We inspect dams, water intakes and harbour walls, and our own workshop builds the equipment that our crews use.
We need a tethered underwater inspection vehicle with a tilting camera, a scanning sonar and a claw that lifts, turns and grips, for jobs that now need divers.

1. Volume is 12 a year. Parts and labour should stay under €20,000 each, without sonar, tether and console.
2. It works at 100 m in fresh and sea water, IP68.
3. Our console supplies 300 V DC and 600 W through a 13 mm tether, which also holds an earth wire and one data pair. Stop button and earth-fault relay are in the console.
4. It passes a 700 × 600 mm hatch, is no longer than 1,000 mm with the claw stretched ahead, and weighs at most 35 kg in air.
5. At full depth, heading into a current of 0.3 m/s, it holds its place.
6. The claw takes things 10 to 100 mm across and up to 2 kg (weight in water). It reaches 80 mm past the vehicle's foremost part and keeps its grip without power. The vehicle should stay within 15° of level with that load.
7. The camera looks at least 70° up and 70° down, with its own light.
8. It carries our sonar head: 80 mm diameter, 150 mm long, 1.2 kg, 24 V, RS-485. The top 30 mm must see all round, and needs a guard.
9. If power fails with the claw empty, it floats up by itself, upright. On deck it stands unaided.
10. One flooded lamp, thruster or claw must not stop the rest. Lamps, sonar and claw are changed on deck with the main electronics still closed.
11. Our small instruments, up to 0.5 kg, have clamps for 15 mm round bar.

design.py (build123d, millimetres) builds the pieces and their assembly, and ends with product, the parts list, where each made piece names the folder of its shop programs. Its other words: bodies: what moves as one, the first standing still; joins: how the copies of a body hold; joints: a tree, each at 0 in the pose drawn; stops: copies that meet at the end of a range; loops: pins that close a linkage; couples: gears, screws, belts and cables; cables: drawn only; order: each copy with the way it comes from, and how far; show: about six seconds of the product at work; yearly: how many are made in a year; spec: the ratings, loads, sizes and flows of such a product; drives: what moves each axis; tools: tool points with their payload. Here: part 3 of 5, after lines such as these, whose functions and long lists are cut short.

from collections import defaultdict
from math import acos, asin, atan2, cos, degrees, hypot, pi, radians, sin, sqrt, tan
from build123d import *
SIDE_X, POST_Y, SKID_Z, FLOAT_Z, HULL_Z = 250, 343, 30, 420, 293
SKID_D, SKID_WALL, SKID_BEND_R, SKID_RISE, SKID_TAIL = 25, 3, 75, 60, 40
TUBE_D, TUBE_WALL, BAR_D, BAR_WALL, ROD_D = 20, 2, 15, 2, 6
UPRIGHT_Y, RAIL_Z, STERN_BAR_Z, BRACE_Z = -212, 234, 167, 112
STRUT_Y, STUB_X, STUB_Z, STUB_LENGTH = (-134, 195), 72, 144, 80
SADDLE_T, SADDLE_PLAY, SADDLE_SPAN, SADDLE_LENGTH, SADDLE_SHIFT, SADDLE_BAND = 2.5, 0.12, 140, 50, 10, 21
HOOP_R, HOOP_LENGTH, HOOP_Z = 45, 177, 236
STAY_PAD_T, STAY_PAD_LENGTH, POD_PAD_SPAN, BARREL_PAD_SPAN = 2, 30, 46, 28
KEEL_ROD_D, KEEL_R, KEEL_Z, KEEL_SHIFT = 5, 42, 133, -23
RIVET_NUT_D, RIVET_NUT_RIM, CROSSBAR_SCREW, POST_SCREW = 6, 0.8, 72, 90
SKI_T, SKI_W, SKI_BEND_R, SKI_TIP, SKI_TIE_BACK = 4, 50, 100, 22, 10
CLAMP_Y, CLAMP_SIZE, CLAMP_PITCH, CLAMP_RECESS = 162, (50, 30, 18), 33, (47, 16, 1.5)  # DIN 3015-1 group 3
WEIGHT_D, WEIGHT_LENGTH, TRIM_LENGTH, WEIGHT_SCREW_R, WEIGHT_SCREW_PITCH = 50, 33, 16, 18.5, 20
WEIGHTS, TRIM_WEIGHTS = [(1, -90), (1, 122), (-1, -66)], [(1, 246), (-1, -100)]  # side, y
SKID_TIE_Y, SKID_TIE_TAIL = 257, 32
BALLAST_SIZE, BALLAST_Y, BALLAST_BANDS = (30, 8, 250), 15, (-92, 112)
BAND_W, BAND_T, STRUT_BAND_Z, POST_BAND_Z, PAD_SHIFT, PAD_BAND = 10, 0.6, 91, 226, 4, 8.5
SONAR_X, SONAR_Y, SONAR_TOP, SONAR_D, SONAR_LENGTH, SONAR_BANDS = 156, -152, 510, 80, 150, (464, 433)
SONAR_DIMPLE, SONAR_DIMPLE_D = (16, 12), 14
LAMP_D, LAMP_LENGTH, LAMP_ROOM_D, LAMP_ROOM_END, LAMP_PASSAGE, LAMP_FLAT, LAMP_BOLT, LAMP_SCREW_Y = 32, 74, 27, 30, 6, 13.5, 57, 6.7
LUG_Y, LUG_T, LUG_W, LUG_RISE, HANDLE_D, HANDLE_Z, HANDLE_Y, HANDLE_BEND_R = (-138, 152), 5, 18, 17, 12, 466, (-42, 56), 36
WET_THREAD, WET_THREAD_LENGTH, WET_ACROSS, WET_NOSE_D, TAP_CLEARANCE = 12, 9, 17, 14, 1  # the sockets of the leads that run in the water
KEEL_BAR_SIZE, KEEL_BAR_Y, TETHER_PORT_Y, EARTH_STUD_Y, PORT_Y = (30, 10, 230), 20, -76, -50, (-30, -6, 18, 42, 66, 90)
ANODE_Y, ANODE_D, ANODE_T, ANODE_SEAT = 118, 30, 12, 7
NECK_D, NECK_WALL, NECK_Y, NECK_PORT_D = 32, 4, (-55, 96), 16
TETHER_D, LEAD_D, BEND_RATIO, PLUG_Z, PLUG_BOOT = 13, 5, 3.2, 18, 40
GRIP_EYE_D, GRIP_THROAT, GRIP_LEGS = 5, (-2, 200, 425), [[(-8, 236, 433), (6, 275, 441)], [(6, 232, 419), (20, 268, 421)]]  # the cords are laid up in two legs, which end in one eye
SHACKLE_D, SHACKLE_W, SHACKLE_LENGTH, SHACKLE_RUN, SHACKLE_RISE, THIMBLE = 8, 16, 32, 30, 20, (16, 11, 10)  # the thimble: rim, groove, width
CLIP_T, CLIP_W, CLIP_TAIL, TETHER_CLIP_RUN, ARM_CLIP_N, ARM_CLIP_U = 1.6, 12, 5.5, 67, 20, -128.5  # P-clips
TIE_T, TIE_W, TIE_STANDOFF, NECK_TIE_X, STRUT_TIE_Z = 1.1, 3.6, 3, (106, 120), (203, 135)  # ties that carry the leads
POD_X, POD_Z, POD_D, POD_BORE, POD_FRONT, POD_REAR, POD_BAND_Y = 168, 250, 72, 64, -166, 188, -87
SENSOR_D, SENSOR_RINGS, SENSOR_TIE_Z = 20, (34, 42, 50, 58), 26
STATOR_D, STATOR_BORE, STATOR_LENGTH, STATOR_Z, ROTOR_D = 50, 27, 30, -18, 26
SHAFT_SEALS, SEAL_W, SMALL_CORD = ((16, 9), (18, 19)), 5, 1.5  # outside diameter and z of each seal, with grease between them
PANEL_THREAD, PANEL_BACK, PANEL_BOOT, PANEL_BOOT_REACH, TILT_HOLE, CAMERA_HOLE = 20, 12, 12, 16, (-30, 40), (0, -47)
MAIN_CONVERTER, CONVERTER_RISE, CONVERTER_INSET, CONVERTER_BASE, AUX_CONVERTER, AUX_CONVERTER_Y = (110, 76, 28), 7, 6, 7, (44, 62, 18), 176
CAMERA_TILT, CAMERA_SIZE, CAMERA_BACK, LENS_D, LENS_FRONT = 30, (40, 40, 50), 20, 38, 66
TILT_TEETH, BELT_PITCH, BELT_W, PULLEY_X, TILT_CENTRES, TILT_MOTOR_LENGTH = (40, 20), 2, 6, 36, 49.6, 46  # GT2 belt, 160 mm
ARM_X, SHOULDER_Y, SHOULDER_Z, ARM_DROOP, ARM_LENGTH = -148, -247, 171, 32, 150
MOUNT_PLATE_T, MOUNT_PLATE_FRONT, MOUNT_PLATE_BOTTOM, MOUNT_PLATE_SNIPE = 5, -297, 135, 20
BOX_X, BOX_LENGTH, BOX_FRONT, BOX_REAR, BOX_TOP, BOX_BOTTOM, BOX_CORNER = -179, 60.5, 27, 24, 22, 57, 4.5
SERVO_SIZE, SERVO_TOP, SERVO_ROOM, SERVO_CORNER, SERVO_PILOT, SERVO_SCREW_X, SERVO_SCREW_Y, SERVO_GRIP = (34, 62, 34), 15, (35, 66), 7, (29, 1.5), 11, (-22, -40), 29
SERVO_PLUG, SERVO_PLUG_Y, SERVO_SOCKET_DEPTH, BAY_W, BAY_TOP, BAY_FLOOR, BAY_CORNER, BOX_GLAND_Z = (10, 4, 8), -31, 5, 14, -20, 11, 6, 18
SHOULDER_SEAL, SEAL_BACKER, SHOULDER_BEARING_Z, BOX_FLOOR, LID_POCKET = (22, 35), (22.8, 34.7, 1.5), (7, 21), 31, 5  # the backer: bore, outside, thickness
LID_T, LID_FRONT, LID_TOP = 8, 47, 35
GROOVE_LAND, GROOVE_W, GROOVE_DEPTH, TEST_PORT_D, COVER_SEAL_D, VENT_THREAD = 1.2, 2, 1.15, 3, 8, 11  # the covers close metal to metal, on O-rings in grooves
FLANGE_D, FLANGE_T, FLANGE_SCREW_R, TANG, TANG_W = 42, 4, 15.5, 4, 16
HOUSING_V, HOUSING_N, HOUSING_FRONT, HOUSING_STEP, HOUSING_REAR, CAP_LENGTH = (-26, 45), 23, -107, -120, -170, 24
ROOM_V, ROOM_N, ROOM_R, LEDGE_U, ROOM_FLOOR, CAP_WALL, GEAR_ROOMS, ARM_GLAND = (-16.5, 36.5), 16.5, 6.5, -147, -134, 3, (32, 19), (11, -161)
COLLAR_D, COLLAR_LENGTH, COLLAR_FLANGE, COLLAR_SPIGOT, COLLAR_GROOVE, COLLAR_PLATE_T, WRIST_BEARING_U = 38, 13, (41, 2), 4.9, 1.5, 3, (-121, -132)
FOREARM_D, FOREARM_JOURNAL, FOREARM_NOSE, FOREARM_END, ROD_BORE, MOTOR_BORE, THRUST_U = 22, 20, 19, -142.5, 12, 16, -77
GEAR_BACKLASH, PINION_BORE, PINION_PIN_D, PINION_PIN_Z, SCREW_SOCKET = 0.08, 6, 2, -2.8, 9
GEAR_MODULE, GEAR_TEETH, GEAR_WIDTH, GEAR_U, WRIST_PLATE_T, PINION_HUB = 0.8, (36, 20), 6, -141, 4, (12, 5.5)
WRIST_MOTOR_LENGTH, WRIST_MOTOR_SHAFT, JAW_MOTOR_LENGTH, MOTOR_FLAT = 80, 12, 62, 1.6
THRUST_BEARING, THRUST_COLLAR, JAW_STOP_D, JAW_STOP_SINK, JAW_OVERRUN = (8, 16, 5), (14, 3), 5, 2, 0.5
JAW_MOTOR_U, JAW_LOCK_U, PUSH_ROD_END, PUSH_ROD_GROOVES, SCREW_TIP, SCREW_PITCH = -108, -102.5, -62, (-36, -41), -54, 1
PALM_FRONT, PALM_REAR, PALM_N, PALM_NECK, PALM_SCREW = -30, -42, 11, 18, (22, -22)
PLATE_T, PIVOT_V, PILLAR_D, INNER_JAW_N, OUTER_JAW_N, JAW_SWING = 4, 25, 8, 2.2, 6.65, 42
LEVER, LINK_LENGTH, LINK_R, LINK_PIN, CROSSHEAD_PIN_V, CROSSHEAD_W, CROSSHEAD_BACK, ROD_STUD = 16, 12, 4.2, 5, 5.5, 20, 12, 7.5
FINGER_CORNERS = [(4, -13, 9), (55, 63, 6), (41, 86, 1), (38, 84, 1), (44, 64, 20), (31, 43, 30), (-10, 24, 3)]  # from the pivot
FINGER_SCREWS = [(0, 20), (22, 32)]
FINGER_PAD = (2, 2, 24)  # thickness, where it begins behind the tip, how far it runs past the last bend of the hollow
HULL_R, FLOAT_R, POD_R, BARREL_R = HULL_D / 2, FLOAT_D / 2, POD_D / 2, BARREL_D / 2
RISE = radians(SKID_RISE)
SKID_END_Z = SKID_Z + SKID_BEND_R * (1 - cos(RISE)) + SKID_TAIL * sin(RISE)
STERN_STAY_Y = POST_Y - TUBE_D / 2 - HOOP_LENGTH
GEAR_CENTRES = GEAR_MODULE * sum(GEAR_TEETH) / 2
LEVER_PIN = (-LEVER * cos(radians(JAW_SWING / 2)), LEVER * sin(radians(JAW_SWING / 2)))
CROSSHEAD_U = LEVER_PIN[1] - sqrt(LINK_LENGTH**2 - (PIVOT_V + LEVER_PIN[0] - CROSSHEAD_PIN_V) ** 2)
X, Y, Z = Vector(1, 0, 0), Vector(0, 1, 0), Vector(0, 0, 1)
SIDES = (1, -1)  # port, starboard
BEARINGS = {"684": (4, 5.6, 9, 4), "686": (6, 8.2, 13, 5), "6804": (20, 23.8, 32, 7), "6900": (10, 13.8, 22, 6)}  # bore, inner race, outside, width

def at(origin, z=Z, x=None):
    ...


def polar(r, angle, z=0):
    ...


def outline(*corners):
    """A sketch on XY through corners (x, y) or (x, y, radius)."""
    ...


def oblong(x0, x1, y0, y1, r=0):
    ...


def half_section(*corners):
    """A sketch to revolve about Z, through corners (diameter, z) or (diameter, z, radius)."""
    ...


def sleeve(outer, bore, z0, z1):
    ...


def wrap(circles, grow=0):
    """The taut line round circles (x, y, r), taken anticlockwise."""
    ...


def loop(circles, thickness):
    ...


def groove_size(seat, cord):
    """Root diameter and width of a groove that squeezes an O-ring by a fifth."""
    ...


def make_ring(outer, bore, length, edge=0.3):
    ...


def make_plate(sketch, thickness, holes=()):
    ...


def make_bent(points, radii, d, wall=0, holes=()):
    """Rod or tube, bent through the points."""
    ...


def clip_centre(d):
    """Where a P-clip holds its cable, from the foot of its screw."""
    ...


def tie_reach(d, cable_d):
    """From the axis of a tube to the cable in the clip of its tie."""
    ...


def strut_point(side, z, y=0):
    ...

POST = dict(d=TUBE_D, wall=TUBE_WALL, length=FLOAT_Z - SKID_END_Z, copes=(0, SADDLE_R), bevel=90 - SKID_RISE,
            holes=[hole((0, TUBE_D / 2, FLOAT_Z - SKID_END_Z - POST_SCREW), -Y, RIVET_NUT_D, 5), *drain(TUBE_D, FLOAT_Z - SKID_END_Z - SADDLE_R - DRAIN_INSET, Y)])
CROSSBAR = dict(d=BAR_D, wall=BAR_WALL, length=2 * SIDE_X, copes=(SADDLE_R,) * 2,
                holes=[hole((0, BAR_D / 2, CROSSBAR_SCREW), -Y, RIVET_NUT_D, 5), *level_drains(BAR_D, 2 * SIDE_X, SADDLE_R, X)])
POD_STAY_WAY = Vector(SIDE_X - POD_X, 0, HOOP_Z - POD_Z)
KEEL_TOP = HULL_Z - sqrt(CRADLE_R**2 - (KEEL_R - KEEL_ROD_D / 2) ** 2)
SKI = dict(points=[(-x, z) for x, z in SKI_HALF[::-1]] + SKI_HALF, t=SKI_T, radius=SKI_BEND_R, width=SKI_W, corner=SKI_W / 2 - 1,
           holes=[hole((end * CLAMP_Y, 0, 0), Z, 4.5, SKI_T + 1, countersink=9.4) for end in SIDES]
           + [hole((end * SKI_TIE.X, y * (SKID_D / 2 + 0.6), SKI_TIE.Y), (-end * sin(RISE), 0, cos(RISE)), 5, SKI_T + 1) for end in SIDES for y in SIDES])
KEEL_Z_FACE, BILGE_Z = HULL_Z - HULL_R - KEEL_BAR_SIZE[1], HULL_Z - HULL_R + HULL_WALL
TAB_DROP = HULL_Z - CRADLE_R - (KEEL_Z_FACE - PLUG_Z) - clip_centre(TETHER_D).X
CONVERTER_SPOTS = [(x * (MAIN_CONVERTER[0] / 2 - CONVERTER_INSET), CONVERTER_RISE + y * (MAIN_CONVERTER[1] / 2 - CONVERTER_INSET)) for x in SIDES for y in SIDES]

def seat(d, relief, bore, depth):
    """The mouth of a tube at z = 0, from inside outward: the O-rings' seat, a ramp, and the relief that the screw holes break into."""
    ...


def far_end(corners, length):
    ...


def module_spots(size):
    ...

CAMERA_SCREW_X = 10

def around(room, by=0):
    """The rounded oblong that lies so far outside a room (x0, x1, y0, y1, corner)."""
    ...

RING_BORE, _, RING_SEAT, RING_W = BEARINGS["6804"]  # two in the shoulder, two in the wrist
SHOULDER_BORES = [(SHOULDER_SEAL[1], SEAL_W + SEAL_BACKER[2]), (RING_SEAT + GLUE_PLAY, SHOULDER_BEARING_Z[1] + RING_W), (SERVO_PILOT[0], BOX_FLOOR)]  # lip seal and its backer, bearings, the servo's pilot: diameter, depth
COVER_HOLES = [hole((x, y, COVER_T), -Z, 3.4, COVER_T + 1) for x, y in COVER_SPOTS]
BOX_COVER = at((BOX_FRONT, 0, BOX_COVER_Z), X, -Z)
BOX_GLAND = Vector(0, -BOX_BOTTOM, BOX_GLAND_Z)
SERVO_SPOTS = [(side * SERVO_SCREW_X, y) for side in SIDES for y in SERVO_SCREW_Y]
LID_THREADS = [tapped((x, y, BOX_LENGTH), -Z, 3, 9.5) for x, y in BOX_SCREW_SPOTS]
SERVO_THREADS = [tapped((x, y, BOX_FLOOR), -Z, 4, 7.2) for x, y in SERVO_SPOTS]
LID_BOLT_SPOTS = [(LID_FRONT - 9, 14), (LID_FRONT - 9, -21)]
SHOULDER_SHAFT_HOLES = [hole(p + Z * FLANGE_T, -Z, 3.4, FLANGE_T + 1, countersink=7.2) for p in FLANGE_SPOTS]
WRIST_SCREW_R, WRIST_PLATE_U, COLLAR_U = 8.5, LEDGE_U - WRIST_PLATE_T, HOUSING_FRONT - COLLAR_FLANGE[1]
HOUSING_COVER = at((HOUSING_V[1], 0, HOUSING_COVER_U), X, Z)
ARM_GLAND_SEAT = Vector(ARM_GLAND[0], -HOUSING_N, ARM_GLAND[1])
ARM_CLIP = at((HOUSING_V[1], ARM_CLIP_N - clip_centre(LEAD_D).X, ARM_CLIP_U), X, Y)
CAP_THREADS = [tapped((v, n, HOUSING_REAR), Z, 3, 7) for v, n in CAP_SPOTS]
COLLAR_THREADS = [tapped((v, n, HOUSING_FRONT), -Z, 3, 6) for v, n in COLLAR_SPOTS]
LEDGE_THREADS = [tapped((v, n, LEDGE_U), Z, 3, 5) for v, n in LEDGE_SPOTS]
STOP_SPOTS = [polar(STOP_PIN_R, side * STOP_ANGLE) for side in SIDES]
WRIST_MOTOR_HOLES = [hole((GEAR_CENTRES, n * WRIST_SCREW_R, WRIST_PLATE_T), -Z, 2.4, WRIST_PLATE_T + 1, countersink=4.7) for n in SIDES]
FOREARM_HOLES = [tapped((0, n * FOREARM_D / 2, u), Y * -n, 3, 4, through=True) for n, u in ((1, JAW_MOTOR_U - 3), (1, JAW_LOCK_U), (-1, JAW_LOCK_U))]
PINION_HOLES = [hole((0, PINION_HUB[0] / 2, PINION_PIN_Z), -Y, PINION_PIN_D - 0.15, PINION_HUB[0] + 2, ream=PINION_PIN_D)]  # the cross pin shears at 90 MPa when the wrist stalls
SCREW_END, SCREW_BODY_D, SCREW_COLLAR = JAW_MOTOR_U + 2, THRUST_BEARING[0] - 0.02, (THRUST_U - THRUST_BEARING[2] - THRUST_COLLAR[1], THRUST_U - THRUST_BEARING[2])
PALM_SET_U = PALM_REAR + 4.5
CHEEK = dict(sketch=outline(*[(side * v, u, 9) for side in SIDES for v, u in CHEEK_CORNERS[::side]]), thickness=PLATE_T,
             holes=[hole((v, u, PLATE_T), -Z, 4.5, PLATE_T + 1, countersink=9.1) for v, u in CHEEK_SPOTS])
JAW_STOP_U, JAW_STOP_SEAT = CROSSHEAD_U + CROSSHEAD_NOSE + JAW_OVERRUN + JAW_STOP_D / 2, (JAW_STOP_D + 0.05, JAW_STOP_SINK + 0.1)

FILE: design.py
# ================================================================ bought parts, to their catalogue sizes
CAP_HEADS = {2: (3.8, 1.5), 3: (5.5, 2.5), 4: (7, 3), 5: (8.5, 4), 6: (10, 5)}  # head, key
HEXAGONS = {4: 7, 5: 8}
GLAND_LENGTH, GLAND_THREAD, SOCKET_SPIGOT, GROMMET_LENGTH = 17, 6, 15, 8
SOCKET_FLANGE, SOCKET_NOSE, PLUG_LENGTH, PANEL_NOSE_D, THRUSTER_SOCKET_BACK, WINDING = 2.5, 9, 19, 16, 9, 7
SHACKLE_EYE_T, SHACKLE_REACH = SHACKLE_D + 0.6, SHACKLE_LENGTH + SHACKLE_D
SHACKLE_SPAN = SHACKLE_W + SHACKLE_D + SHACKLE_EYE_T


def hexagon(across, z):
    return Plane.XY.offset(z) * outline(*[tuple(polar(across / sqrt(3), a))[:2] for a in range(0, 360, 60)])


def make_cap_screw(d, length):
    head, key = CAP_HEADS[d]
    with BuildPart() as part:
        revolve(half_section((0, -length), (d, -length, -0.12 * d), (d, 0), (head, 0), (head, d, -0.1 * d), (0, d)), Axis.Z)
        extrude(hexagon(key, 0.45 * d), d, mode=Mode.SUBTRACT)
    return part.part


def make_countersunk_screw(d, length):
    with BuildPart() as part:
        revolve(half_section((0, -length), (d, -length, -0.1 * d), (d, -0.62 * d), (2.24 * d, 0), (0, 0)), Axis.Z)
        extrude(hexagon(0.63 * d, -0.44 * d), d, mode=Mode.SUBTRACT)
    return part.part


def make_set_screw(d, length):
    with BuildPart() as part:
        revolve(half_section((0, -length), (d, -length, -0.12 * d), (d, 0), (0, 0)), Axis.Z)
        extrude(hexagon(d / 2, -0.39 * length), d, mode=Mode.SUBTRACT)
    return part.part


def make_hexagon_bolt(d, length):
    with BuildPart() as part:
        revolve(half_section((0, -length), (d, -length, -0.12 * d), (d, 0), (0, 0)), Axis.Z)
        extrude(hexagon(HEXAGONS[d], 0), 0.7 * d)
    return part.part


def make_lock_nut(d):
    with BuildPart() as part:
        extrude(hexagon(HEXAGONS[d], 0), {4: 3.2, 5: 4.7}[d])
        revolve(half_section((0, 1), (0.94 * HEXAGONS[d], 1), (0.94 * HEXAGONS[d], 1.24 * d, 0.5), (0, 1.24 * d)), Axis.Z)
        Hole(d / 2)
    return part.part


def make_nut():
    with BuildPart() as part:
        extrude(hexagon(HEXAGONS[4], 0), 3.2)
        Hole(2)
    return part.part


def make_dome_nut():
    with BuildPart() as part:
        extrude(hexagon(8, 0), 4)
        revolve(half_section((0, 1), (7.5, 1), (7.5, 10, 3.75), (0, 10)), Axis.Z)
        Cylinder(2.5, 6, align=(Align.CENTER, Align.CENTER, Align.MIN), mode=Mode.SUBTRACT)
    return part.part


def make_dowel(d, length):
    with BuildPart() as part:
        revolve(half_section((0, 0), (d, 0, -0.1 * d), (d, length, -0.1 * d), (0, length)), Axis.Z)
    return part.part


def ball_row(name, play=0):
    bore, race, outside, width = BEARINGS[name]
    r = (outside - bore) / 10
    return Pos(0, 0, width / 2) * Solid.make_torus((race + r) / 2, r + play)


def make_inner_ring(name):
    bore, race, _, width = BEARINGS[name]
    with BuildPart() as part:
        revolve(half_section((bore, 0, -0.3), (race, 0), (race, width), (bore, width, -0.3)), Axis.Z)
        add(ball_row(name, 0.05), mode=Mode.SUBTRACT)
    return part.part


def make_outer_ring(name):
    _, race, outside, width = BEARINGS[name]
    with BuildPart() as part:
        revolve(half_section((race + 0.2, 0.3), (outside - 0.6 * (outside - race), 0.3), (outside - 0.6 * (outside - race), 0), (outside, 0, -0.3), (outside, width, -0.3),
                             (outside - 0.6 * (outside - race), width), (outside - 0.6 * (outside - race), width - 0.3), (race + 0.2, width - 0.3)), Axis.Z)
        add(ball_row(name))
    return part.part


def make_o_ring(bore, cord):
    with BuildPart() as part:
        Torus((bore + cord) / 2, cord / 2)
    return part.part


def make_thrust_washer(turning):
    """A thrust ball bearing stands on its housing washer, which carries the cage here; the shaft washer lies on top."""
    bore, outside, height = THRUST_BEARING
    inner, outer, low, high = (bore, outside - 0.4, 0.68 * height, height) if turning else (bore + 0.2, outside - 0.1, 0, 0.68 * height)
    with BuildPart() as part:
        revolve(half_section((inner, low), (outer, low, -0.5), (outer, high, -0.2), (inner, high)), Axis.Z)
    return part.part


def make_laid_o_ring(room):
    """An O-ring as it lies in the groove round a room."""
    path = around(room, GROOVE_LAND + SMALL_CORD / 2).outer_wire()
    with BuildPart() as part:
        with BuildSketch(Plane(path @ 0, z_dir=path % 0)):
            Circle(SMALL_CORD / 2)
        sweep(path=path)
    return part.part


def make_lip_seal(shaft, outside, width):
    """Its open side, toward +Z, faces the water; a back-up ring behind the short lip bears the pressure."""
    with BuildPart() as part:
        revolve(half_section((outside, 0, -0.3), (outside, width, -0.3), (outside - 1.6, width), (outside - 1.6, 0.5 * width), (shaft + 3, 0.5 * width), (shaft + 2, width - 1), (shaft - 0.3, width - 1.6),
                             (shaft + 0.4, 0.4 * width), (shaft + 0.4, 0)), Axis.Z)
    return part.part


def make_ring_lug():
    with BuildPart() as part:
        extrude(Face(wrap([(0, 0, 4), (10, 0, 2)])), 0.8, dir=Z)
        with Locations((11, 0, 1.8)):
            Cylinder(1.8, 8, rotation=(0, 90, 0))
        Hole(2.15)
    return part.part


def make_circlip():
    with BuildPart() as part:
        revolve(sleeve(RING_BORE + 3.4, RING_BORE - 1, 0, 1.2).rotate(Axis.Z, 12), Axis.Z, 336)
        with Locations(*[polar(RING_BORE / 2 + 1.6, 20 * side, 0.6) for side in SIDES]):
            Cylinder(2, 1.2)
            Hole(1)
    return part.part


def over_pad(radius, t, span):
    """What a band lies on: a tube, and a pad that covers span degrees of it about +X."""
    edges = [(p.X, p.Y, 0) for p in (polar(radius + t, -span / 2), polar(radius + t, span / 2))]
    return [(0, 0, radius), edges[0], (0, 0, radius + t), edges[1]]


def over_flat(radius, t, width):
    return [(0, 0, radius), *([(radius, -width / 2, 0)] * (width > 2 * radius)), (radius + t, -width / 2, 0), (radius + t, width / 2, 0), *([(radius, width / 2, 0)] * (width > 2 * radius))]

def make_band(circles, radius, angle):
    """A worm-drive band round the circles, with its screw at that radius and angle."""
    with BuildPart() as part:
        extrude(loop(circles, BAND_T), BAND_W / 2, dir=Z, both=True)
        place = at(polar(radius + 0.1, angle), polar(1, angle + 90), polar(1, angle))
        extrude(place * outline((0, -4.5), (7.5, -4.5, 4), (7.5, 4.5, 4), (0, 4.5)), 6, both=True)
        extrude(place * Pos(0, 0, -6) * outline((0.6, -3.9), (6.9, -3.9, 3.4), (6.9, 3.9, 3.4), (0.6, 3.9)), 11.4, dir=polar(1, angle + 90), mode=Mode.SUBTRACT)
        with Locations(place * Pos(3.9, 0, 2)):
            Cylinder(1.9, 14)
        extrude(place * Pos(3.9, 0, 0) * hexagon(6, 8), 4, dir=polar(1, angle + 90))
        with Locations(place * Pos(3.9, 0, 12)):
            Box(8, 1.2, 5, mode=Mode.SUBTRACT)
    return part.part


def make_cable_tie():
    reach = SKID_D / 2 + SKI_T
    with BuildPart() as part:
        extrude(loop([(0, 0, SKID_D / 2), (reach, -SKID_D / 2, 0), (reach, SKID_D / 2, 0)], TIE_T), TIE_W / 2, dir=Z, both=True)
        with Locations((-SKID_D / 2 - 2.6, 0)):
            Box(4, 5, 5)
    return part.part


def make_round_tie(d, cable_d=0, tail=0):
    """A cable tie round a tube along Z, with its head toward -X; its clip, toward +X, is turned for a cable that crosses the tube."""
    with BuildPart() as part:
        revolve(sleeve(d + 2 * TIE_T, d, -TIE_W / 2, TIE_W / 2), Axis.Z)
        with Locations((-d / 2 - 0.3, 0)):
            Box(3, 5, 5, align=(Align.MAX, Align.CENTER, Align.CENTER))
            if tail:
                Box(tail, TIE_T, TIE_W, align=(Align.MAX, Align.CENTER, Align.CENTER))
        if cable_d:
            with Locations((d / 2 + 0.3, 0)):
                Box(TIE_STANDOFF, 5, 4, align=(Align.MIN, Align.CENTER, Align.CENTER))
            with Locations(at((tie_reach(d, cable_d), 0, 0), Y)):
                Cylinder(cable_d / 2 + TIE_T, 8)
                Cylinder(cable_d / 2, 8, mode=Mode.SUBTRACT)
    return part.part


def make_p_clip(d):
    """Its screw stands on Z, and the cable lies along Y."""
    centre = clip_centre(d)
    with BuildPart() as part:
        extrude(outline((-CLIP_TAIL, -CLIP_W / 2, 5), (centre.X, -CLIP_W / 2), (centre.X, CLIP_W / 2), (-CLIP_TAIL, CLIP_W / 2, 5)), CLIP_T)
        Hole(2.15)
        with Locations(at(centre, Y)):
            Cylinder(d / 2 + CLIP_T, CLIP_W)
            Cylinder(d / 2 + 0.05, CLIP_W, mode=Mode.SUBTRACT)
    return part.part


def make_shackle():
    """Its pin lies along X, and its crown toward -Y."""
    half = (SHACKLE_W + SHACKLE_D) / 2
    bow = make_bent([(-half, 0, 0), (-half, -SHACKLE_REACH, 0), (half, -SHACKLE_REACH, 0), (half, 0, 0)], [half, half], SHACKLE_D)
    with BuildPart() as part:
        add(bow)
        for side, bore in zip(SIDES, (SHACKLE_D + 0.4, SHACKLE_D)):
            with Locations(at((side * half, 0, 0), X)):
                Cylinder(SHACKLE_D + 0.5, SHACKLE_EYE_T)
                Cylinder(bore / 2, SHACKLE_EYE_T, mode=Mode.SUBTRACT)
    return part.part


def make_shackle_pin():
    with BuildPart() as part:
        revolve(half_section((0, -SHACKLE_SPAN), (SHACKLE_D, -SHACKLE_SPAN, -0.6), (SHACKLE_D, 0), (10, 0), (10, 2), (0, 2)), Axis.Z)
        extrude(Plane.XZ * outline((-4.5, 1), (4.5, 1), (4.5, 11, 4), (-4.5, 11, 4)), 1.5, both=True)
        with Locations(at((0, 0, 7), Y)):
            Hole(1.2)  # for the mousing wire
    return part.part


def make_thimble():
    rim, groove, width = THIMBLE
    flank = [(SHACKLE_D + 0.3, width / 2), (rim, width / 2), (rim, width / 2 - 1), (groove, GRIP_EYE_D / 2 - 1)]
    with BuildPart() as part:
        revolve(half_section(*flank, *far_end(flank, 0)), Axis.Z)
    return part.part


def make_pipe_clamp():
    """Half of a DIN 3015 clamp body; the pipe lies along Y."""
    length, width, height = CLAMP_SIZE
    with BuildPart() as part:
        extrude(Plane.XY.offset(0.3) * oblong(-length / 2, length / 2, -width / 2, width / 2, 6), height - 0.3)
        fillet(part.edges().group_by(Axis.Z)[-1], 1.5)
        Cylinder(SKID_D / 2, 2 * width, rotation=(90, 0, 0), mode=Mode.SUBTRACT)
        with Locations(*[(x * CLAMP_PITCH / 2, 0, height) for x in SIDES]):
            CounterBoreHole(3.3, 5.5, 7.5)
        with BuildSketch(Plane.XY.offset(height)):
            SlotOverall(*CLAMP_RECESS[:2])
        extrude(amount=-CLAMP_RECESS[2], mode=Mode.SUBTRACT)
    return part.part


def weight_spots(length):
    return [(y * WEIGHT_SCREW_R, z) for y in SIDES for z in ((-WEIGHT_SCREW_PITCH / 2, WEIGHT_SCREW_PITCH / 2) if length > WEIGHT_SCREW_PITCH else (0,))]


def make_weight_half(length, with_threads):
    """Half of a zinc collar anode, toward +X."""
    with BuildPart() as part:
        revolve(half_section((SKID_D, -length / 2), (WEIGHT_D, -length / 2, -1), (WEIGHT_D, length / 2, -1), (SKID_D, length / 2)), Axis.Z)
        split(bisect_by=Plane.YZ.offset(0.4))
        with Locations(*[at((WEIGHT_D / 2, y, z), X) for y, z in weight_spots(length)]):
            Hole(2) if with_threads else CounterBoreHole(2.25, 3.9, WEIGHT_D / 2 - 7)
    return part.part


def make_sonar():
    with BuildPart() as part:
        revolve(half_section((0, 0), (SONAR_D, 0, 2), (SONAR_D, -30), (SONAR_D - 1.5, -30.7), (SONAR_D, -31.4), (SONAR_D, -SONAR_LENGTH, -2), (0, -SONAR_LENGTH)), Axis.Z)
        with Locations(SONAR_DIMPLE):
            Cone(SONAR_DIMPLE_D / 2 - 2, SONAR_DIMPLE_D / 2, 1, align=(Align.CENTER, Align.CENTER, Align.MAX), mode=Mode.SUBTRACT)
        with Locations((12, 18, -SONAR_LENGTH - 6)):
            Cylinder(8, 12)
        with Locations(at(polar(SONAR_D / 2, 265, sum(SONAR_BANDS) / 2 - SONAR_TOP), polar(1, 265))):
            Cylinder(7, 4)
            with Locations((0, 0, 2)):
                Cylinder(2.5, 3, mode=Mode.SUBTRACT)
    return part.part


def make_grommet():
    return make_ring(NECK_PORT_D + 0.5, NECK_PORT_D - 2.5, GROMMET_LENGTH, 0.6)


def make_finger_pad():
    """Rubber strip in the hollow of a finger's edge. It is no wider than the finger is thick, so the jaws still pass each other."""
    t, start, reach = FINGER_PAD
    points, radii = [Vector(*c[:2]) for c in FINGER_CORNERS[3:7]], [0, FINGER_CORNERS[4][2], FINGER_CORNERS[5][2], 0]
    ways = [(b - a).normalized() for a, b in zip(points, points[1:])]
    points[0], points[3] = points[0] + ways[0] * start, points[2] + ways[2] * reach
    glued, free = [], []
    for k, (p, r) in enumerate(zip(points, radii)):
        a, b = ways[max(k - 1, 0)], ways[min(k, 2)]
        q = p + (a + b).cross(Z) * (t / (1 + a.dot(b)))
        glued.append((p.X, p.Y, r))
        free.append((q.X, q.Y, r - t if r else 0))
    return make_plate(outline(*glued, *free[::-1]), PLATE_T)


def make_rivet_nut():
    with BuildPart() as part:
        revolve(half_section((4, -8), (RIVET_NUT_D, -8, -0.3), (RIVET_NUT_D, 0), (9, 0), (9, RIVET_NUT_RIM), (4, RIVET_NUT_RIM)), Axis.Z)
    return part.part


def make_tube_plug():
    bore = BAR_D - 2 * BAR_WALL
    with BuildPart() as part:
        revolve(half_section((0, -1), (bore - 3, -1), (bore - 3, -10), (bore + 0.1, -10, -0.6), (bore + 0.1, 0), (BAR_D, 0), (BAR_D, 2, 1.2), (0, 2)), Axis.Z)
    return part.part


def make_gland():
    with BuildPart() as part:
        revolve(half_section((0, -GLAND_THREAD), (10, -GLAND_THREAD, -0.6), (10, 0), (13, 0), (13, GLAND_LENGTH, 2), (0, GLAND_LENGTH)), Axis.Z)
        extrude(hexagon(14, 0), 5)
        Hole(LEAD_D / 2 + 0.2)
    return part.part


def make_vent_plug():
    with BuildPart() as part:
        revolve(half_section((0, -VENT_THREAD), (10, -VENT_THREAD, -0.6), (10, 0), (14, 0), (14, 3.5, -0.8), (0, 3.5)), Axis.Z)
        extrude(hexagon(5, 1), 3, mode=Mode.SUBTRACT)
    return part.part


def make_tether_socket():
    with BuildPart() as part:
        revolve(half_section((0, -SOCKET_SPIGOT), (13, -SOCKET_SPIGOT), (13, -9), (16, -9, -0.8), (16, 0), (15, 0), (15, 17, -1), (0, 17)), Axis.Z)
        extrude(hexagon(24, 0), 5)
    return part.part


def make_tether_plug():
    with BuildPart() as part:
        revolve(half_section((14.6, 5), (23, 5), (23, 30, 5), (0, 30), (0, 17), (14.6, 17)), Axis.Z)
        with Locations(at((PLUG_BOOT, 0, PLUG_Z), -X)):
            Cone(8, 10, PLUG_BOOT - 9, align=(Align.CENTER, Align.CENTER, Align.MIN))
    return part.part


def make_socket(thread_d, thread_length, back, across, nose_d):
    """A screw-in socket: its flange bears at z = 0, and its threaded nose points to +Z."""
    with BuildPart() as part:
        revolve(half_section((0, -back), (thread_d - 2, -back), (thread_d - 2, -thread_length), (thread_d, -thread_length, -0.5), (thread_d, 0), (nose_d, 0), (nose_d, SOCKET_NOSE, -0.5), (0, SOCKET_NOSE)), Axis.Z)
        extrude(hexagon(across, 0), SOCKET_FLANGE)
    return part.part


def make_wet_socket():
    return make_socket(WET_THREAD, WET_THREAD_LENGTH, SOCKET_SPIGOT, WET_ACROSS, WET_NOSE_D)


def make_plug(nose_d, elbow):
    """A keyed plug with a coupling ring; an elbow's leads leave toward +X."""
    with BuildPart() as part:
        revolve(half_section((0, SOCKET_FLANGE + 0.5), (nose_d + 4, SOCKET_FLANGE + 0.5, -0.5), (nose_d + 4, SOCKET_NOSE + 1, -0.5), (nose_d + 1, SOCKET_NOSE + 1), (nose_d + 1, PLUG_LENGTH, 2), (0, PLUG_LENGTH)), Axis.Z)
        if elbow:
            with Locations(at((0, 0, PANEL_BOOT), X)):
                Cylinder(6.5, PANEL_BOOT_REACH, align=(Align.CENTER, Align.CENTER, Align.MIN))
        Cylinder(nose_d / 2, SOCKET_NOSE, align=(Align.CENTER, Align.CENTER, Align.MIN), mode=Mode.SUBTRACT)
    return part.part


def make_hull_anode():
    with BuildPart() as part:
        revolve(half_section((4.5, 0), (ANODE_D, 0), (ANODE_D, ANODE_T, 4), (8, ANODE_T), (8, ANODE_SEAT), (4.5, ANODE_SEAT)), Axis.Z)
    return part.part


def make_depth_sensor():
    with BuildPart() as part:
        revolve(half_section((0, -7), (10, -7, -0.6), (10, 0), (17, 0), (17, 14), (SENSOR_D, 14), (SENSOR_D, 66, 4), (0, 66)), Axis.Z)
        for z in SENSOR_RINGS:
            revolve(sleeve(SENSOR_D + 1, SENSOR_D - 1, z, z + 1), Axis.Z, mode=Mode.SUBTRACT)
        extrude(hexagon(19, 0), 8)
        with Locations((0, 0, 66)):
            Hole(1.5, 6)
    return part.part


def make_stator():
    top, bottom = STATOR_Z, STATOR_Z - STATOR_LENGTH
    with BuildPart() as part:
        revolve(sleeve(STATOR_D - 0.06, STATOR_BORE, bottom, top), Axis.Z)
        revolve(half_section((STATOR_BORE + 2, bottom - WINDING, 2), (STATOR_D - 7, bottom - WINDING, 3), (STATOR_D - 7, top + WINDING, 3), (STATOR_BORE + 2, top + WINDING, 2)), Axis.Z)
    return part.part


def make_led_module():
    with BuildPart() as part:
        revolve(half_section((0, 0), (LAMP_ROOM_D - 0.2, 0), (LAMP_ROOM_D - 0.2, 21.5), (LAMP_ROOM_D - 2, 21.5), (16, 11, 14), (8, 7), (7, 7), (7, 10.5, 3.4), (0, 10.5)), Axis.Z)
    return part.part


def make_module(size):
    """A potted unit in a metal case, with two tapped holes in its base."""
    with BuildPart() as part:
        extrude(oblong(-size[0] / 2, size[0] / 2, -size[1] / 2, size[1] / 2, 3), size[2])
        chamfer(part.edges().group_by(Axis.Z)[-1], 1)
        with Locations(*module_spots(size)):
            Cylinder(1.5, 7, align=(Align.CENTER, Align.CENTER, Align.MIN), mode=Mode.SUBTRACT)
    return part.part


def make_main_converter():
    """Its heat leaves by its base plate, which has a screw hole in each corner."""
    length, width, height = MAIN_CONVERTER
    with BuildPart() as part:
        extrude(oblong(-length / 2, length / 2, -width / 2, width / 2, 3), height)
        chamfer(part.edges().group_by(Axis.Z)[-1], 1)
        with Locations(*[(x, y - CONVERTER_RISE, CONVERTER_BASE) for x, y in CONVERTER_SPOTS]):
            Box(2 * CONVERTER_INSET, 2 * CONVERTER_INSET, height, align=(Align.CENTER, Align.CENTER, Align.MIN), mode=Mode.SUBTRACT)
            Hole(2.25)
    return part.part


def make_camera():
    """The lens looks along +Y."""
    width, height, length = CAMERA_SIZE
    with BuildPart() as part:
        with Locations((0, length / 2 - CAMERA_BACK, 0)):
            Box(width, length, height)
        chamfer(part.edges().filter_by(Axis.Y), 2)
        revolve(half_section((0, 0), (LENS_D - 4, 0), (LENS_D - 4, 44), (LENS_D, 44), (LENS_D, LENS_FRONT, -1), (LENS_D - 6, LENS_FRONT), (LENS_D - 10, LENS_FRONT - 3),
                             (0, LENS_FRONT - 1)).rotate(Axis.X, -90), Axis.Y)
        with Locations(*[(x * CAMERA_SCREW_X, 0, -height / 2) for x in SIDES]):
            Cylinder(1.5, 14, mode=Mode.SUBTRACT)
    return part.part


def make_gearmotor(d, length, pilot, screw_r=0, shaft_d=4):
    """The case of a gearmotor with encoder; its face is at z = 0."""
    with BuildPart() as part:
        revolve(half_section((0, -length), (d - 1, -length, -0.5), (d - 1, -0.45 * length), (d, -0.45 * length), (d, 0, -0.3), (pilot, 0), (pilot, 1.5), (shaft_d + 0.1, 1.5), (shaft_d + 0.1, -5), (0, -5)), Axis.Z)
        if screw_r:
            with Locations((0, screw_r), (0, -screw_r)):
                Hole(1, 5)
    return part.part


def make_motor_shaft(length):
    with BuildPart() as part:
        revolve(half_section((0, -4.9), (4, -4.9), (4, length, -0.3), (0, length)), Axis.Z)
        extrude(Plane.XY.offset(2.5) * oblong(-2, 2, MOTOR_FLAT, 3), length, mode=Mode.SUBTRACT)
    return part.part


def make_wrist_motor_shaft():
    d = PINION_BORE - 0.02
    with BuildPart() as part:
        revolve(half_section((0, -4.9), (d, -4.9), (d, WRIST_MOTOR_SHAFT, -0.3), (0, WRIST_MOTOR_SHAFT)), Axis.Z)
        with Locations(at((0, 0, GEAR_U + PINION_PIN_Z - WRIST_PLATE_U), Y)):
            Hole(PINION_PIN_D / 2)
    return part.part


def pulley_radius(teeth):
    return teeth * BELT_PITCH / (2 * pi)


def make_pulley(teeth, bore):
    """A GT2 pulley with its hub toward +Z."""
    d = 2 * pulley_radius(teeth) - 0.5
    with BuildPart() as part:
        revolve(half_section((bore, 0), (d + 3.5, 0), (d + 3.5, 1), (d, 1), (d, BELT_W + 2), (d + 3.5, BELT_W + 2), (d + 3.5, BELT_W + 3), (bore + 8, BELT_W + 3), (bore + 8, 15), (bore, 15)), Axis.Z)
        with Locations(at((0, bore / 2 + 4, 12), Y)):
            Hole(1.5, 4.6)
    return part.part


def make_tilt_belt():
    with BuildPart() as part:
        extrude(loop([(x, 0, pulley_radius(teeth) - 0.25) for x, teeth in zip((0, TILT_CENTRES), TILT_TEETH)], 0.8), BELT_W, dir=Z)
    return part.part


def make_servo():
    """Its output face, with a pilot and the socket for its lead, is at z = 0 and its back at +Z."""
    width, height, length = SERVO_SIZE
    with BuildPart() as part:
        extrude(oblong(-width / 2, width / 2, SERVO_TOP - height, SERVO_TOP, SERVO_CORNER), length)
        Cylinder(SERVO_PILOT[0] / 2 - 0.02, SERVO_PILOT[1], align=(Align.CENTER, Align.CENTER, Align.MAX))
        Cylinder(11.05, 12, mode=Mode.SUBTRACT)
        with Locations((0, SERVO_PLUG_Y)):
            Box(SERVO_PLUG[0], SERVO_PLUG[1] - 0.04, 2 * SERVO_SOCKET_DEPTH, mode=Mode.SUBTRACT)  # it grips the plug
        with Locations(*[(x, y, length) for x, y in SERVO_SPOTS]):
            CounterBoreHole(2.25, 3.75, length - SERVO_GRIP)
    return part.part


def make_servo_plug():
    with BuildPart() as part:
        Box(*SERVO_PLUG, align=(Align.CENTER, Align.CENTER, Align.MAX))
        chamfer(part.edges().group_by(Axis.Z)[-1], 0.4)
    return part.part


def make_servo_output():
    with BuildPart() as part:
        Cylinder(11, 5.9, align=(Align.CENTER, Align.CENTER, Align.MIN))
        with BuildSketch():
            SlotOverall(TANG_W - 0.2, TANG - 0.12)
        extrude(amount=-TANG)
    return part.part


# ================================================================ where each copy sits, what holds it, and when it goes in
# Screws into metal go in with medium thread lock. "glue" on a metal seat is anaerobic retaining compound, which also seals.
# Journals that are pressed into bearings are drawn and programmed at the bore's size; the tool offset brings them to k5
SITES, BODIES, JOINS = defaultdict(list), defaultdict(list, frame=[]), []


def xyz(v):
    return [round(c, 4) for c in Vector(v)]


def mouth(h, sunk=0):
    """The place of a screw in a hole."""
    return at(h["at"] + h["along"] * sunk, -h["along"])


class Stage:
    """A sub-assembly: its frame, its body, and the steps that build it. Places and moves are given in its frame; moves run from the place outward."""

    def __init__(self, name, frame=Location(), body="frame"):
        self.name, self.frame, self.body, self.steps = name, frame, body, []

    def point(self, *p):
        return (self.frame * Pos(Vector(*p))).position

    def way(self, v):
        return self.point(v) - self.frame.position

    def site(self, piece, place, body=None, on=(), by="weld"):
        SITES[piece].append(self.frame * place)
        copy = f"{piece}-{len(SITES[piece])}"
        BODIES[body or self.body].append(copy)
        JOINS.extend([copy, other, by] for other in ([on] if isinstance(on, str) else on))
        return copy

    def step(self, names, *moves):
        moves = [self.way(m) for m in moves]
        way = {"path": [xyz(m) for m in moves]} if len(moves) > 1 else {"from": xyz(moves[0].normalized()), "travel": round(moves[0].length, 1)}
        self.steps.append({"put": names, **way})

    def put(self, piece, place, *moves, **how):
        copy = self.site(piece, place, **how)
        self.step([copy], *moves) if moves else self.steps.append({"put": [copy]})
        return copy

    def screw(self, piece, places, travel, **how):
        """Each comes along its own axis."""
        return [self.put(piece, place, ((place * Pos(Z)).position - place.position) * travel, **how) for place in places]

    def lay(self, piece, place, way="opened", **how):
        """What has no straight way in: a band is opened and closed round its work, a tie is tied."""
        copy = self.site(piece, place, **how)
        self.steps.append({"put": [copy], "in_place": way})
        return copy

    def bearing(self, name, place, move, seat=None, turns_with=None, body=None):
        outer = self.site(f"Bearing {name} outer ring", place, body, on=seat or (), by="glue")
        inner = self.site(f"Bearing {name} inner ring", place, turns_with)
        self.step([outer, inner], move)
        return outer, inner

    def unit(self, case, shaft, place, move, turns_with, shaft_place=None):
        pair = [self.site(case, place), self.site(shaft, shaft_place or place, turns_with)]
        self.step(pair, move) if move else self.steps.append({"put": pair})
        return pair

    def o_rings(self, piece, seat_d, cord, starts, place=Location(), **how):
        for start in starts:
            self.lay(piece, place * Pos(0, 0, -start - groove_size(seat_d, cord)[1] / 2), **how)  # stretched over the spigot

    def take(self, other, *moves):
        self.steps.append({"group": other.name, "steps": other.steps})
        self.step(["@" + other.name], *moves) if moves else self.steps.append({"put": ["@" + other.name]})


def join(a, others, by="weld"):
    JOINS.extend([a, b, by] for b in others)


def strut_axes(side):
    """Up along the strut, and square to it on its upper side."""
    return Vector(-side * SIDE_X, 0, HULL_Z - SKID_Z).normalized(), Vector(side * (HULL_Z - SKID_Z), 0, SIDE_X).normalized()


def on_float(side, y, lean=-45):
    """A place on a float's axis, with x inboard and lean degrees above level."""
    return at((side * SIDE_X, y, FLOAT_Z), Y * side, (-side * cos(radians(lean)), 0, sin(radians(lean))))


def on_pod(side, y, x):
    return at((side * POD_X, y, POD_Z), Y * side, x)


def in_clip(place, d):
    return (place * Pos(clip_centre(d))).position


SIDE_NAME = {1: "port", -1: "starboard"}
ROV = Stage("vehicle")
BOX_FRAME = at((BOX_X, SHOULDER_Y, SHOULDER_Z), -X, -Y)
MOUNT_PLATE_Z = BOX_LENGTH + LID_T
TETHER_HEADING = Vector(-0.2, -1, 0).normalized()
TETHER_PLACE = at((0, TETHER_PORT_Y, KEEL_Z_FACE), -Z, TETHER_HEADING)
TETHER_CLIP = at((TETHER_PLACE * Pos(TETHER_CLIP_RUN, 0, PLUG_Z)).position, TETHER_HEADING.cross(Z), -Z) * Pos(-clip_centre(TETHER_D))

# ---- the welded frame
frame, skids, posts, struts, braces, halves = Stage("tube frame"), {}, {}, {}, {}, {}
for side in SIDES:
    half = halves[side] = Stage(f"{SIDE_NAME[side]} side frame")
    up, across = strut_axes(side)
    skids[side] = half.put("Skid", Pos(side * SIDE_X, 0, SKID_Z))
    for end in SIDES:
        posts[side, end] = half.put("Post", at((side * SIDE_X, end * POST_Y, SKID_END_Z), Z, X * -end), Z * 30, on=skids[side])
    struts[side] = [half.put("Strut", at((side * SIDE_X, y, SKID_Z), up, across), up * 30, on=skids[side]) for y in STRUT_Y]
    braces[side] = half.put("Brace", at(strut_point(side, BRACE_Z, STRUT_Y[side < 0]), Y * side, -across), up * 190, on=struts[side])
upright = half.put("Upright", at((-SIDE_X, UPRIGHT_Y, SKID_Z), Z, -X), Z * 30, on=skids[-1])
rail = half.put("Rail", at((-SIDE_X, -POST_Y, RAIL_Z), Y, -X), Z * 190, on=[posts[-1, -1], upright])
half.put("Mount plate", BOX_FRAME * Pos(0, 0, MOUNT_PLATE_Z), X * -30, on=[rail, upright])
frame.take(halves[1])
cradles = [frame.put("Hull cradle", at((0, y, HULL_Z), Y, -Z), strut_axes(1)[0] * 60, on=strut) for y, strut in zip(STRUT_Y, struts[1])]
frame.take(halves[-1], strut_axes(-1)[0] * -80)
for cradle, strut in zip(cradles, struts[-1]):
    join(cradle, [strut])
STUB_PLACE = at((STUB_X, STRUT_Y[0] + (TUBE_D + BAR_D) / 2, STUB_Z), X, Z)
stub = frame.put("Stub", STUB_PLACE, Y * 30, on=struts[1][0])  # takes clamp-on instruments
frame.put("Stern bar", at((-SIDE_X, POST_Y, STERN_BAR_Z), X, Y), Z * 260, on=[posts[side, 1] for side in SIDES])
saddles = {(side, end): frame.put("Saddle", on_float(side, end * (POST_Y - SADDLE_SHIFT)), Z * 50, on=posts[side, end]) for side in SIDES for end in SIDES}
upright_saddle = frame.put("Saddle", on_float(-1, UPRIGHT_Y + SADDLE_SHIFT), Z * 50, on=upright)
crossbars = [frame.put("Crossbar", at((-end * SIDE_X, end * POST_Y, FLOAT_Z), X * end, Z), Y * (40 * end), on=[saddles[side, end] for side in SIDES]) for end in SIDES]
pod_pads, POD_PAD_WAY = {}, {side: Vector(side * cos(radians(POD_PAD_SPAN / 2)), 0, -sin(radians(POD_PAD_SPAN / 2))) for side in SIDES}
for side in SIDES:
    way = Vector(side * POD_STAY_WAY.X, 0, POD_STAY_WAY.Z).normalized()
    hoop = frame.put("Hoop", at((side * SIDE_X, POST_Y - TUBE_D / 2, HOOP_Z), X, -Y), X * (30 * side), on=posts[side, 1])
    stay = frame.put("Pod stay", at(Vector(side * POD_X, STERN_STAY_Y, POD_Z) + way * (POD_R + STAY_PAD_T), way), way * -20, on=hoop)
    pod_pads[side] = frame.put("Pod pad", on_pod(side, STERN_STAY_Y - PAD_SHIFT, POD_PAD_WAY[side]), way * -20, on=stay)
frame.put("Tether tab", TETHER_CLIP * at((-TAB_DROP, 0, -LUG_T), Z, -Y), Z * -30, on=cradles[0])
keel_hoops = [frame.put("Keel hoop", at((0, y + KEEL_SHIFT, KEEL_TOP), Y, -Z), Z * -80, on=cradle) for y, cradle in zip(STRUT_Y, cradles)]
frame.put("Keel rod", at((0, STRUT_Y[0] + KEEL_SHIFT + KEEL_ROD_D / 2, KEEL_Z), Y), Z * -30, on=keel_hoops)
ROV.take(frame)
for piece, tubes, sizes in (("Post", posts.values(), POST), ("Crossbar", crossbars, CROSSBAR)):  # fixing points for extra gear
    for tube_copy, place in zip(tubes, SITES[piece]):
        ROV.screw("Rivet nut M4", [place * mouth(sizes["holes"][0])], 12, on=tube_copy, by="crimp")
        ROV.screw("Cap screw M4x10", [place * mouth(sizes["holes"][0], -RIVET_NUT_RIM)], 14)
ROV.screw("Tube plug", [STUB_PLACE * Rot(180, 0, 0), STUB_PLACE * Pos(0, 0, STUB_LENGTH)], 14, on=stub, by="press")

# ---- weights, pipe clamps and skis
for pieces, length, spots in ((("Weight", "Weight back"), WEIGHT_LENGTH, WEIGHTS), (("Trim weight", "Trim weight back"), TRIM_LENGTH, TRIM_WEIGHTS)):
    for side, y in spots:
        place = at((side * SIDE_X, y, SKID_Z), Y, X * side)
        ROV.put(pieces[1], place * Rot(0, 0, 180), X * (-20 * side), on=skids[side], by="clamp")
        ROV.put(pieces[0], place, X * (30 * side), on=skids[side], by="clamp")
        ROV.screw("Cap screw M4x20", [place * at((7, a, b), X) for a, b in weight_spots(length)], 35)
for side in SIDES:
    for end in SIDES:
        place = Pos(side * SIDE_X, end * CLAMP_Y, SKID_Z)
        ROV.put("Pipe clamp", place * Rot(180, 0, 0), Z * -30, on=skids[side], by="clamp")
        ROV.put("Pipe clamp", place, Z * 30, on=skids[side], by="clamp")
        ROV.put("Ski pad", place * Pos(0, 0, SKI_T - SKID_Z), Z * -20)
        ROV.screw("Cap screw M6x35", [place * Pos(x * CLAMP_PITCH / 2, 0, CLAMP_SIZE[2] - 7.5) for x in SIDES], 45)
    place = at((side * SIDE_X, 0, 0), Z, Y)
    ski = ROV.put("Ski", place, Z * -130)
    ROV.screw("Countersunk screw M4x10", [place * mouth(h, 0.22) for h in SKI["holes"][:2]], 15)
    for end in SIDES:
        tail = Vector(0, end * cos(RISE), sin(RISE))
        ROV.lay("Cable tie", at(Vector(side * SIDE_X, end * POST_Y, SKID_END_Z) - tail * SKI_TIE_BACK, tail, (0, end * sin(RISE), -cos(RISE))), "tied", on=[skids[side], ski], by="tie")
    for strut, y in zip(struts[side], STRUT_Y):
        ROV.lay("Tube band", at(strut_point(side, STRUT_BAND_Z, y), strut_axes(side)[0], strut_axes(side)[1] + Y), on=strut, by="clamp")
ROV.lay("Tube band", at((SIDE_X, POST_Y, POST_BAND_Z), Z, (-1, -0.6, 0)), on=posts[1, 1], by="clamp")
ROV.lay("Skid tie", at((SIDE_X, SKID_TIE_Y, SKID_Z), Y, (-1, 0, 0.3)), "tied", on=skids[1], by="tie")
under = -strut_axes(1)[1]
ballast = ROV.put("Ballast bar", at(strut_point(1, BRACE_Z, BALLAST_Y) + under * ((TUBE_D + BALLAST_SIZE[1]) / 2), Y, strut_axes(1)[0]), under * 30)
for y in BALLAST_BANDS:
    ROV.lay("Ballast band", at(strut_point(1, BRACE_Z, y), Y, under), on=[braces[1], ballast], by="clamp")

# ---- the arm
FORWARD = Vector(0, -cos(radians(ARM_DROOP)), -sin(radians(ARM_DROOP)))
SHOULDER = Vector(ARM_X, SHOULDER_Y, SHOULDER_Z)
ARM_FRAME = at(SHOULDER + FORWARD * ARM_LENGTH, FORWARD, X)

spindle = Stage("jaw drive", ARM_FRAME, "forearm")
jaw_screw = spindle.put("Jaw screw", Location(), body="jaw screw")
for place, way in ((at((0, 0, THRUST_U), -Z), 1), (Pos(0, 0, SCREW_COLLAR[0] - THRUST_BEARING[2]), -1)):
    spindle.unit("Thrust bearing housing washer", "Thrust bearing shaft washer", place, Z * (30 * way), "jaw screw")
spindle.put("Motor spacer", Pos(0, 0, JAW_MOTOR_U), Z * -20)
jaw_motor = spindle.unit("Jaw gearmotor", "Jaw gearmotor shaft", Pos(0, 0, JAW_MOTOR_U), Z * -12, "jaw screw")
spindle.screw("Set screw M3x3", [at((0, MOTOR_FLAT + 3, JAW_LOCK_U), Y)], 8, body="jaw screw")
rod = Stage("push rod", ARM_FRAME, "push rod")
push_rod = rod.put("Push rod", Location())
rod.o_rings("Rod O-ring", ROD_BORE, 1.5, [-u for u in PUSH_ROD_GROOVES])
tube = Stage("forearm", ARM_FRAME, "forearm")
forearm = tube.put("Forearm", Location())  # it stands bare on a ring anvil while its bearings are pressed on by their inner rings
join(forearm, tube.bearing("6804", Pos(0, 0, WRIST_BEARING_U[0]), Z * -32, None, "forearm", "upper arm")[1:], "press")
tube.put("Wrist spacer", Pos(0, 0, WRIST_BEARING_U[1] + RING_W), Z * -25)
join(forearm, tube.bearing("6804", Pos(0, 0, WRIST_BEARING_U[1]), Z * -21, None, "forearm", "upper arm")[1:], "press")
tube.take(spindle, Z * -110)
tube.screw("Set screw M3x3", [mouth(FOREARM_HOLES[0])], 6)  # takes only the motor's torque; all three lie on the dry side of the seal
tube.screw("Set screw M3x5", [mouth(h, 0.2) for h in FOREARM_HOLES[1:]], 8, on=forearm, by="glue")  # pegs that stop short of the jaw screw, set with thread-locking compound
tube.take(rod, Z * 35)

wrist = Stage("wrist drive", ARM_FRAME, "upper arm")
wrist_plate = wrist.put("Wrist plate", Pos(0, 0, WRIST_PLATE_U))
stop_pins = wrist.screw("Dowel 4x8", [Pos(p + Z * WRIST_PLATE_U) for p in STOP_SPOTS], 8, on=wrist_plate, by="press")
pinion_place = Pos(GEAR_CENTRES, 0, GEAR_U) * Rot(0, 0, 180 / GEAR_TEETH[1])
wrist_motor = wrist.unit("Wrist gearmotor", "Wrist gearmotor shaft", Pos(GEAR_CENTRES, 0, WRIST_PLATE_U), Z * -18, "wrist pinion", pinion_place * Pos(0, 0, WRIST_PLATE_U - GEAR_U))
wrist.screw("Countersunk screw M2x8", [Pos(0, 0, WRIST_PLATE_U) * mouth(h, 0.11) for h in WRIST_MOTOR_HOLES], 15)
stub_end = Stage("wrist pinion", ARM_FRAME, "upper arm")  # its bearing is pressed on while the pinion stands on its hub, away from the motor
pinion = stub_end.put("Wrist pinion", pinion_place, body="wrist pinion")
join(pinion, stub_end.bearing("684", Pos(GEAR_CENTRES, 0, ROOM_FLOOR), Z * 8, None, "wrist pinion")[1:], "press")
wrist.take(stub_end, Z * 16)
wrist.screw("Dowel 2x12", [pinion_place * mouth(PINION_HOLES[0], PINION_HUB[0])], 14, body="wrist pinion", on=[pinion, wrist_motor[1]], by="press")


def fit_cover(stage, place):
    cover = Stage(f"{stage.name} port cover", stage.frame * place, stage.body)
    cover.put("Port cover", Location())
    cover.put("Cover O-ring", Pos(0, 0, GROOVE_DEPTH / 2), Z * -5)
    stage.take(cover, ((place * Pos(Z)).position - place.position) * 10)
    stage.screw("Cap screw M3x8", [place * mouth(h) for h in COVER_HOLES], 12)


arm = Stage("arm", ARM_FRAME, "upper arm")
housing = arm.put("Arm housing", Location())
arm.take(tube, Z * 75)  # the outer rings slide into their seat, where the collar leaves them 0.1 of end play
wrist_gear = arm.put("Wrist gear", Pos(0, 0, GEAR_U), Z * -45, body="forearm", on=forearm, by="press")
gland = Stage("wrist collar", ARM_FRAME * Pos(0, 0, COLLAR_U), "upper arm")
collar = gland.put("Wrist collar", Location())
gland.put("Wrist seal", Pos(0, 0, COLLAR_LENGTH - 7), Z * 10, on=collar, by="press")

gland.o_rings("Collar O-ring", RING_SEAT, SMALL_CORD, [COLLAR_GROOVE])
arm.take(gland, Z * 110)
arm.put("Collar plate", Pos(0, 0, HOUSING_FRONT), Z * 110)  # holds the collar, and so the bearings, against a pull on the claw
arm.screw("Cap screw M3x8", [mouth(h, -COLLAR_PLATE_T) for h in COLLAR_THREADS], 12)
arm.take(wrist, Z * -45)
arm.screw("Cap screw M3x8", [mouth(h, -WRIST_PLATE_T) for h in LEDGE_THREADS], 90)
arm.screw("Cable gland", [at(ARM_GLAND_SEAT, -Y)], 10)
arm.put("Cap O-ring", Pos(0, 0, HOUSING_REAR + GROOVE_DEPTH / 2), Z * -65)
arm.put("Arm cap", Pos(0, 0, HOUSING_REAR), Z * -65)
arm.screw("Cap screw M3x30", [mouth(h, -CAP_LENGTH) for h in CAP_THREADS], 45)
fit_cover(arm, HOUSING_COVER)
arm.put("Lead clip", ARM_CLIP, X * 15)
arm.screw("Cap screw M4x10", [ARM_CLIP * Pos(0, 0, CLIP_T)], 14)
shaft_place = at((HOUSING_V[0], 0, -ARM_LENGTH), -X, Z)
shoulder_shaft = arm.put("Shoulder shaft", shaft_place, X * -10)
arm.screw("Countersunk screw M3x8", [shaft_place * mouth(h, 0.24) for h in SHOULDER_SHAFT_HOLES], 40)
arm.lay("Forearm band", at((0, 0, COLLAR_U + COLLAR_LENGTH + BAND_W - 2), Z, (0.2, 1, 0)), body="forearm", on=forearm, by="clamp")
arm.put("Palm", at((0, -PALM_N, 0), Y, -X), Z * 35, body="forearm")
arm.screw("Cap screw M4x10", [at((side * PALM_NECK, 0, PALM_SET_U), X * side) for side in SIDES], 12, body="forearm")
crosshead = arm.put("Crosshead", Pos(0, 0, CROSSHEAD_U), Z * 15, body="push rod")  # high-strength thread lock: the jaw screw drags the rod both ways
fingers = {}
for side, inside in zip(SIDES, (INNER_JAW_N, OUTER_JAW_N)):
    name = SIDE_NAME[side]
    heel, toe = Vector(side * CROSSHEAD_PIN_V, 0, CROSSHEAD_U), Vector(side * (PIVOT_V + LEVER_PIN[0]), 0, LEVER_PIN[1])
    arm.put("Jaw link", at(heel - Y * PLATE_T / 2, Y, toe - heel), Vector(side, 0, 2) * 8, body=f"{name} link")
    arm.screw("Dowel 5x20", [at(heel - Y * 10, Y)], 24, body="push rod", on=crosshead, by="press")
    jaw = Stage(f"{name} jaw", ARM_FRAME, f"{name} jaw")
    layer = lambda n: at((side * PIVOT_V, n + side * PLATE_T / 2, 0), Y * -side, X * side)
    spots = [Vector(side * (PIVOT_V + v), 0, u) for v, u in FINGER_SCREWS]
    lower = jaw.put("Lower finger" if side > 0 else "Port finger", layer(-inside - PLATE_T / 2))
    jaw.screw("Short jaw spacer" if side > 0 else "Long jaw spacer", [at(p - Y * inside, Y) for p in spots], 10)
    fingers[side] = jaw.put("Port finger" if side > 0 else "Starboard finger", layer(inside + PLATE_T / 2), Y * 10)
    jaw.screw("Countersunk screw M4x12" if side > 0 else "Countersunk screw M4x10",
              [at(p + Y * (way * (inside + PLATE_T - 0.22)), Y * way) for p in spots for way in ((1,) if side > 0 else SIDES)], 15)
    for finger, level in ((lower, -1), (fingers[side], 1)):
        jaw.put("Finger pad", layer(level * (inside + PLATE_T / 2)), Vector(-8 * side, 0, 5), on=finger, by="glue")
    arm.take(jaw, Vector(side, 0, 2) * 12)
    arm.screw("Dowel 5x20", [at(toe - Y * 10, Y)], 24, body=f"{name} jaw", on=[lower, fingers[side]], by="press")  # the cheeks keep the pins from walking out
    if side > 0:
        arm.screw("Jaw washer", [at((PIVOT_V, way * (inside + PLATE_T + 0.1), 0), Y * way) for way in SIDES], 10, body="forearm")
    arm.screw("Jaw pillar", [at((side * PIVOT_V, -PALM_N, 0), Y)], 26, body="forearm")
for way in SIDES:
    place = at((0, way * PALM_N, 0), Y * way, X * -way)
    arm.put("Cheek", place, Y * (10 * way), body="forearm")
    arm.screw("Countersunk screw M4x10", [place * mouth(h, 0.07) for h in CHEEK["holes"]], 15, body="forearm")
    if way > 0:
        jaw_stop = arm.put("Dowel 5x26", at((0, -PALM_N - JAW_STOP_SINK, JAW_STOP_U), Y), Y * -28, body="forearm")

shoulder = Stage("shoulder", BOX_FRAME)
box = shoulder.put("Shoulder box", Location())
shoulder.bearing("6804", Pos(0, 0, SHOULDER_BEARING_Z[1]), Z * -30, box, "upper arm")
shoulder.put("Shoulder spacer", Pos(0, 0, SHOULDER_BEARING_Z[0] + RING_W), Z * -24)
shoulder.bearing("6804", Pos(0, 0, SHOULDER_BEARING_Z[0]), Z * -14, box, "upper arm")
shoulder.put("Seal backer", Pos(0, 0, SEAL_W), Z * -10)
shoulder.put("Shoulder seal", at((0, 0, SEAL_W), -Z), Z * -10, on=box, by="press")
shoulder.take(arm, Z * -35)  # the greased journal slides in by hand, and out again when the seal is changed
shoulder.put("Circlip", Pos(0, 0, SHOULDER_BORES[1][1] + 0.05), Z * 45, body="upper arm", on=shoulder_shaft, by="snap")
shoulder.screw("Cable gland", [at(BOX_GLAND, -Y)], 10)
actuator = Stage("shoulder servo", BOX_FRAME * Pos(0, 0, BOX_FLOOR))  # plugged in above the rim; its cores fold into the bay as it goes down
servo = actuator.unit("Shoulder servo", "Shoulder servo output", Location(), None, "upper arm", Rot(0, 0, -ARM_DROOP))
actuator.put("Servo plug", Pos(0, SERVO_PLUG_Y, SERVO_SOCKET_DEPTH), Z * -10, on=servo[0], by="press")
shoulder.take(actuator, Z * 40)
shoulder.screw("Cap screw M4x35", [mouth(h, -SERVO_GRIP) for h in SERVO_THREADS], 45)
shoulder.put("Lid O-ring", Pos(0, 0, BOX_LENGTH - GROOVE_DEPTH / 2), Z * 10)
shoulder.put("Shoulder lid", Pos(0, 0, BOX_LENGTH), Z * 10)
shoulder.screw("Countersunk screw M3x16", [mouth(h, 0.24 - LID_T) for h in LID_THREADS], 20)
fit_cover(shoulder, BOX_COVER)
ROV.take(shoulder, X * 60, Y * -200)
ROV.screw("Cap screw M6x12", [BOX_FRAME * Pos(x, y, MOUNT_PLATE_Z + MOUNT_PLATE_T) for x, y in LID_BOLT_SPOTS], 16)
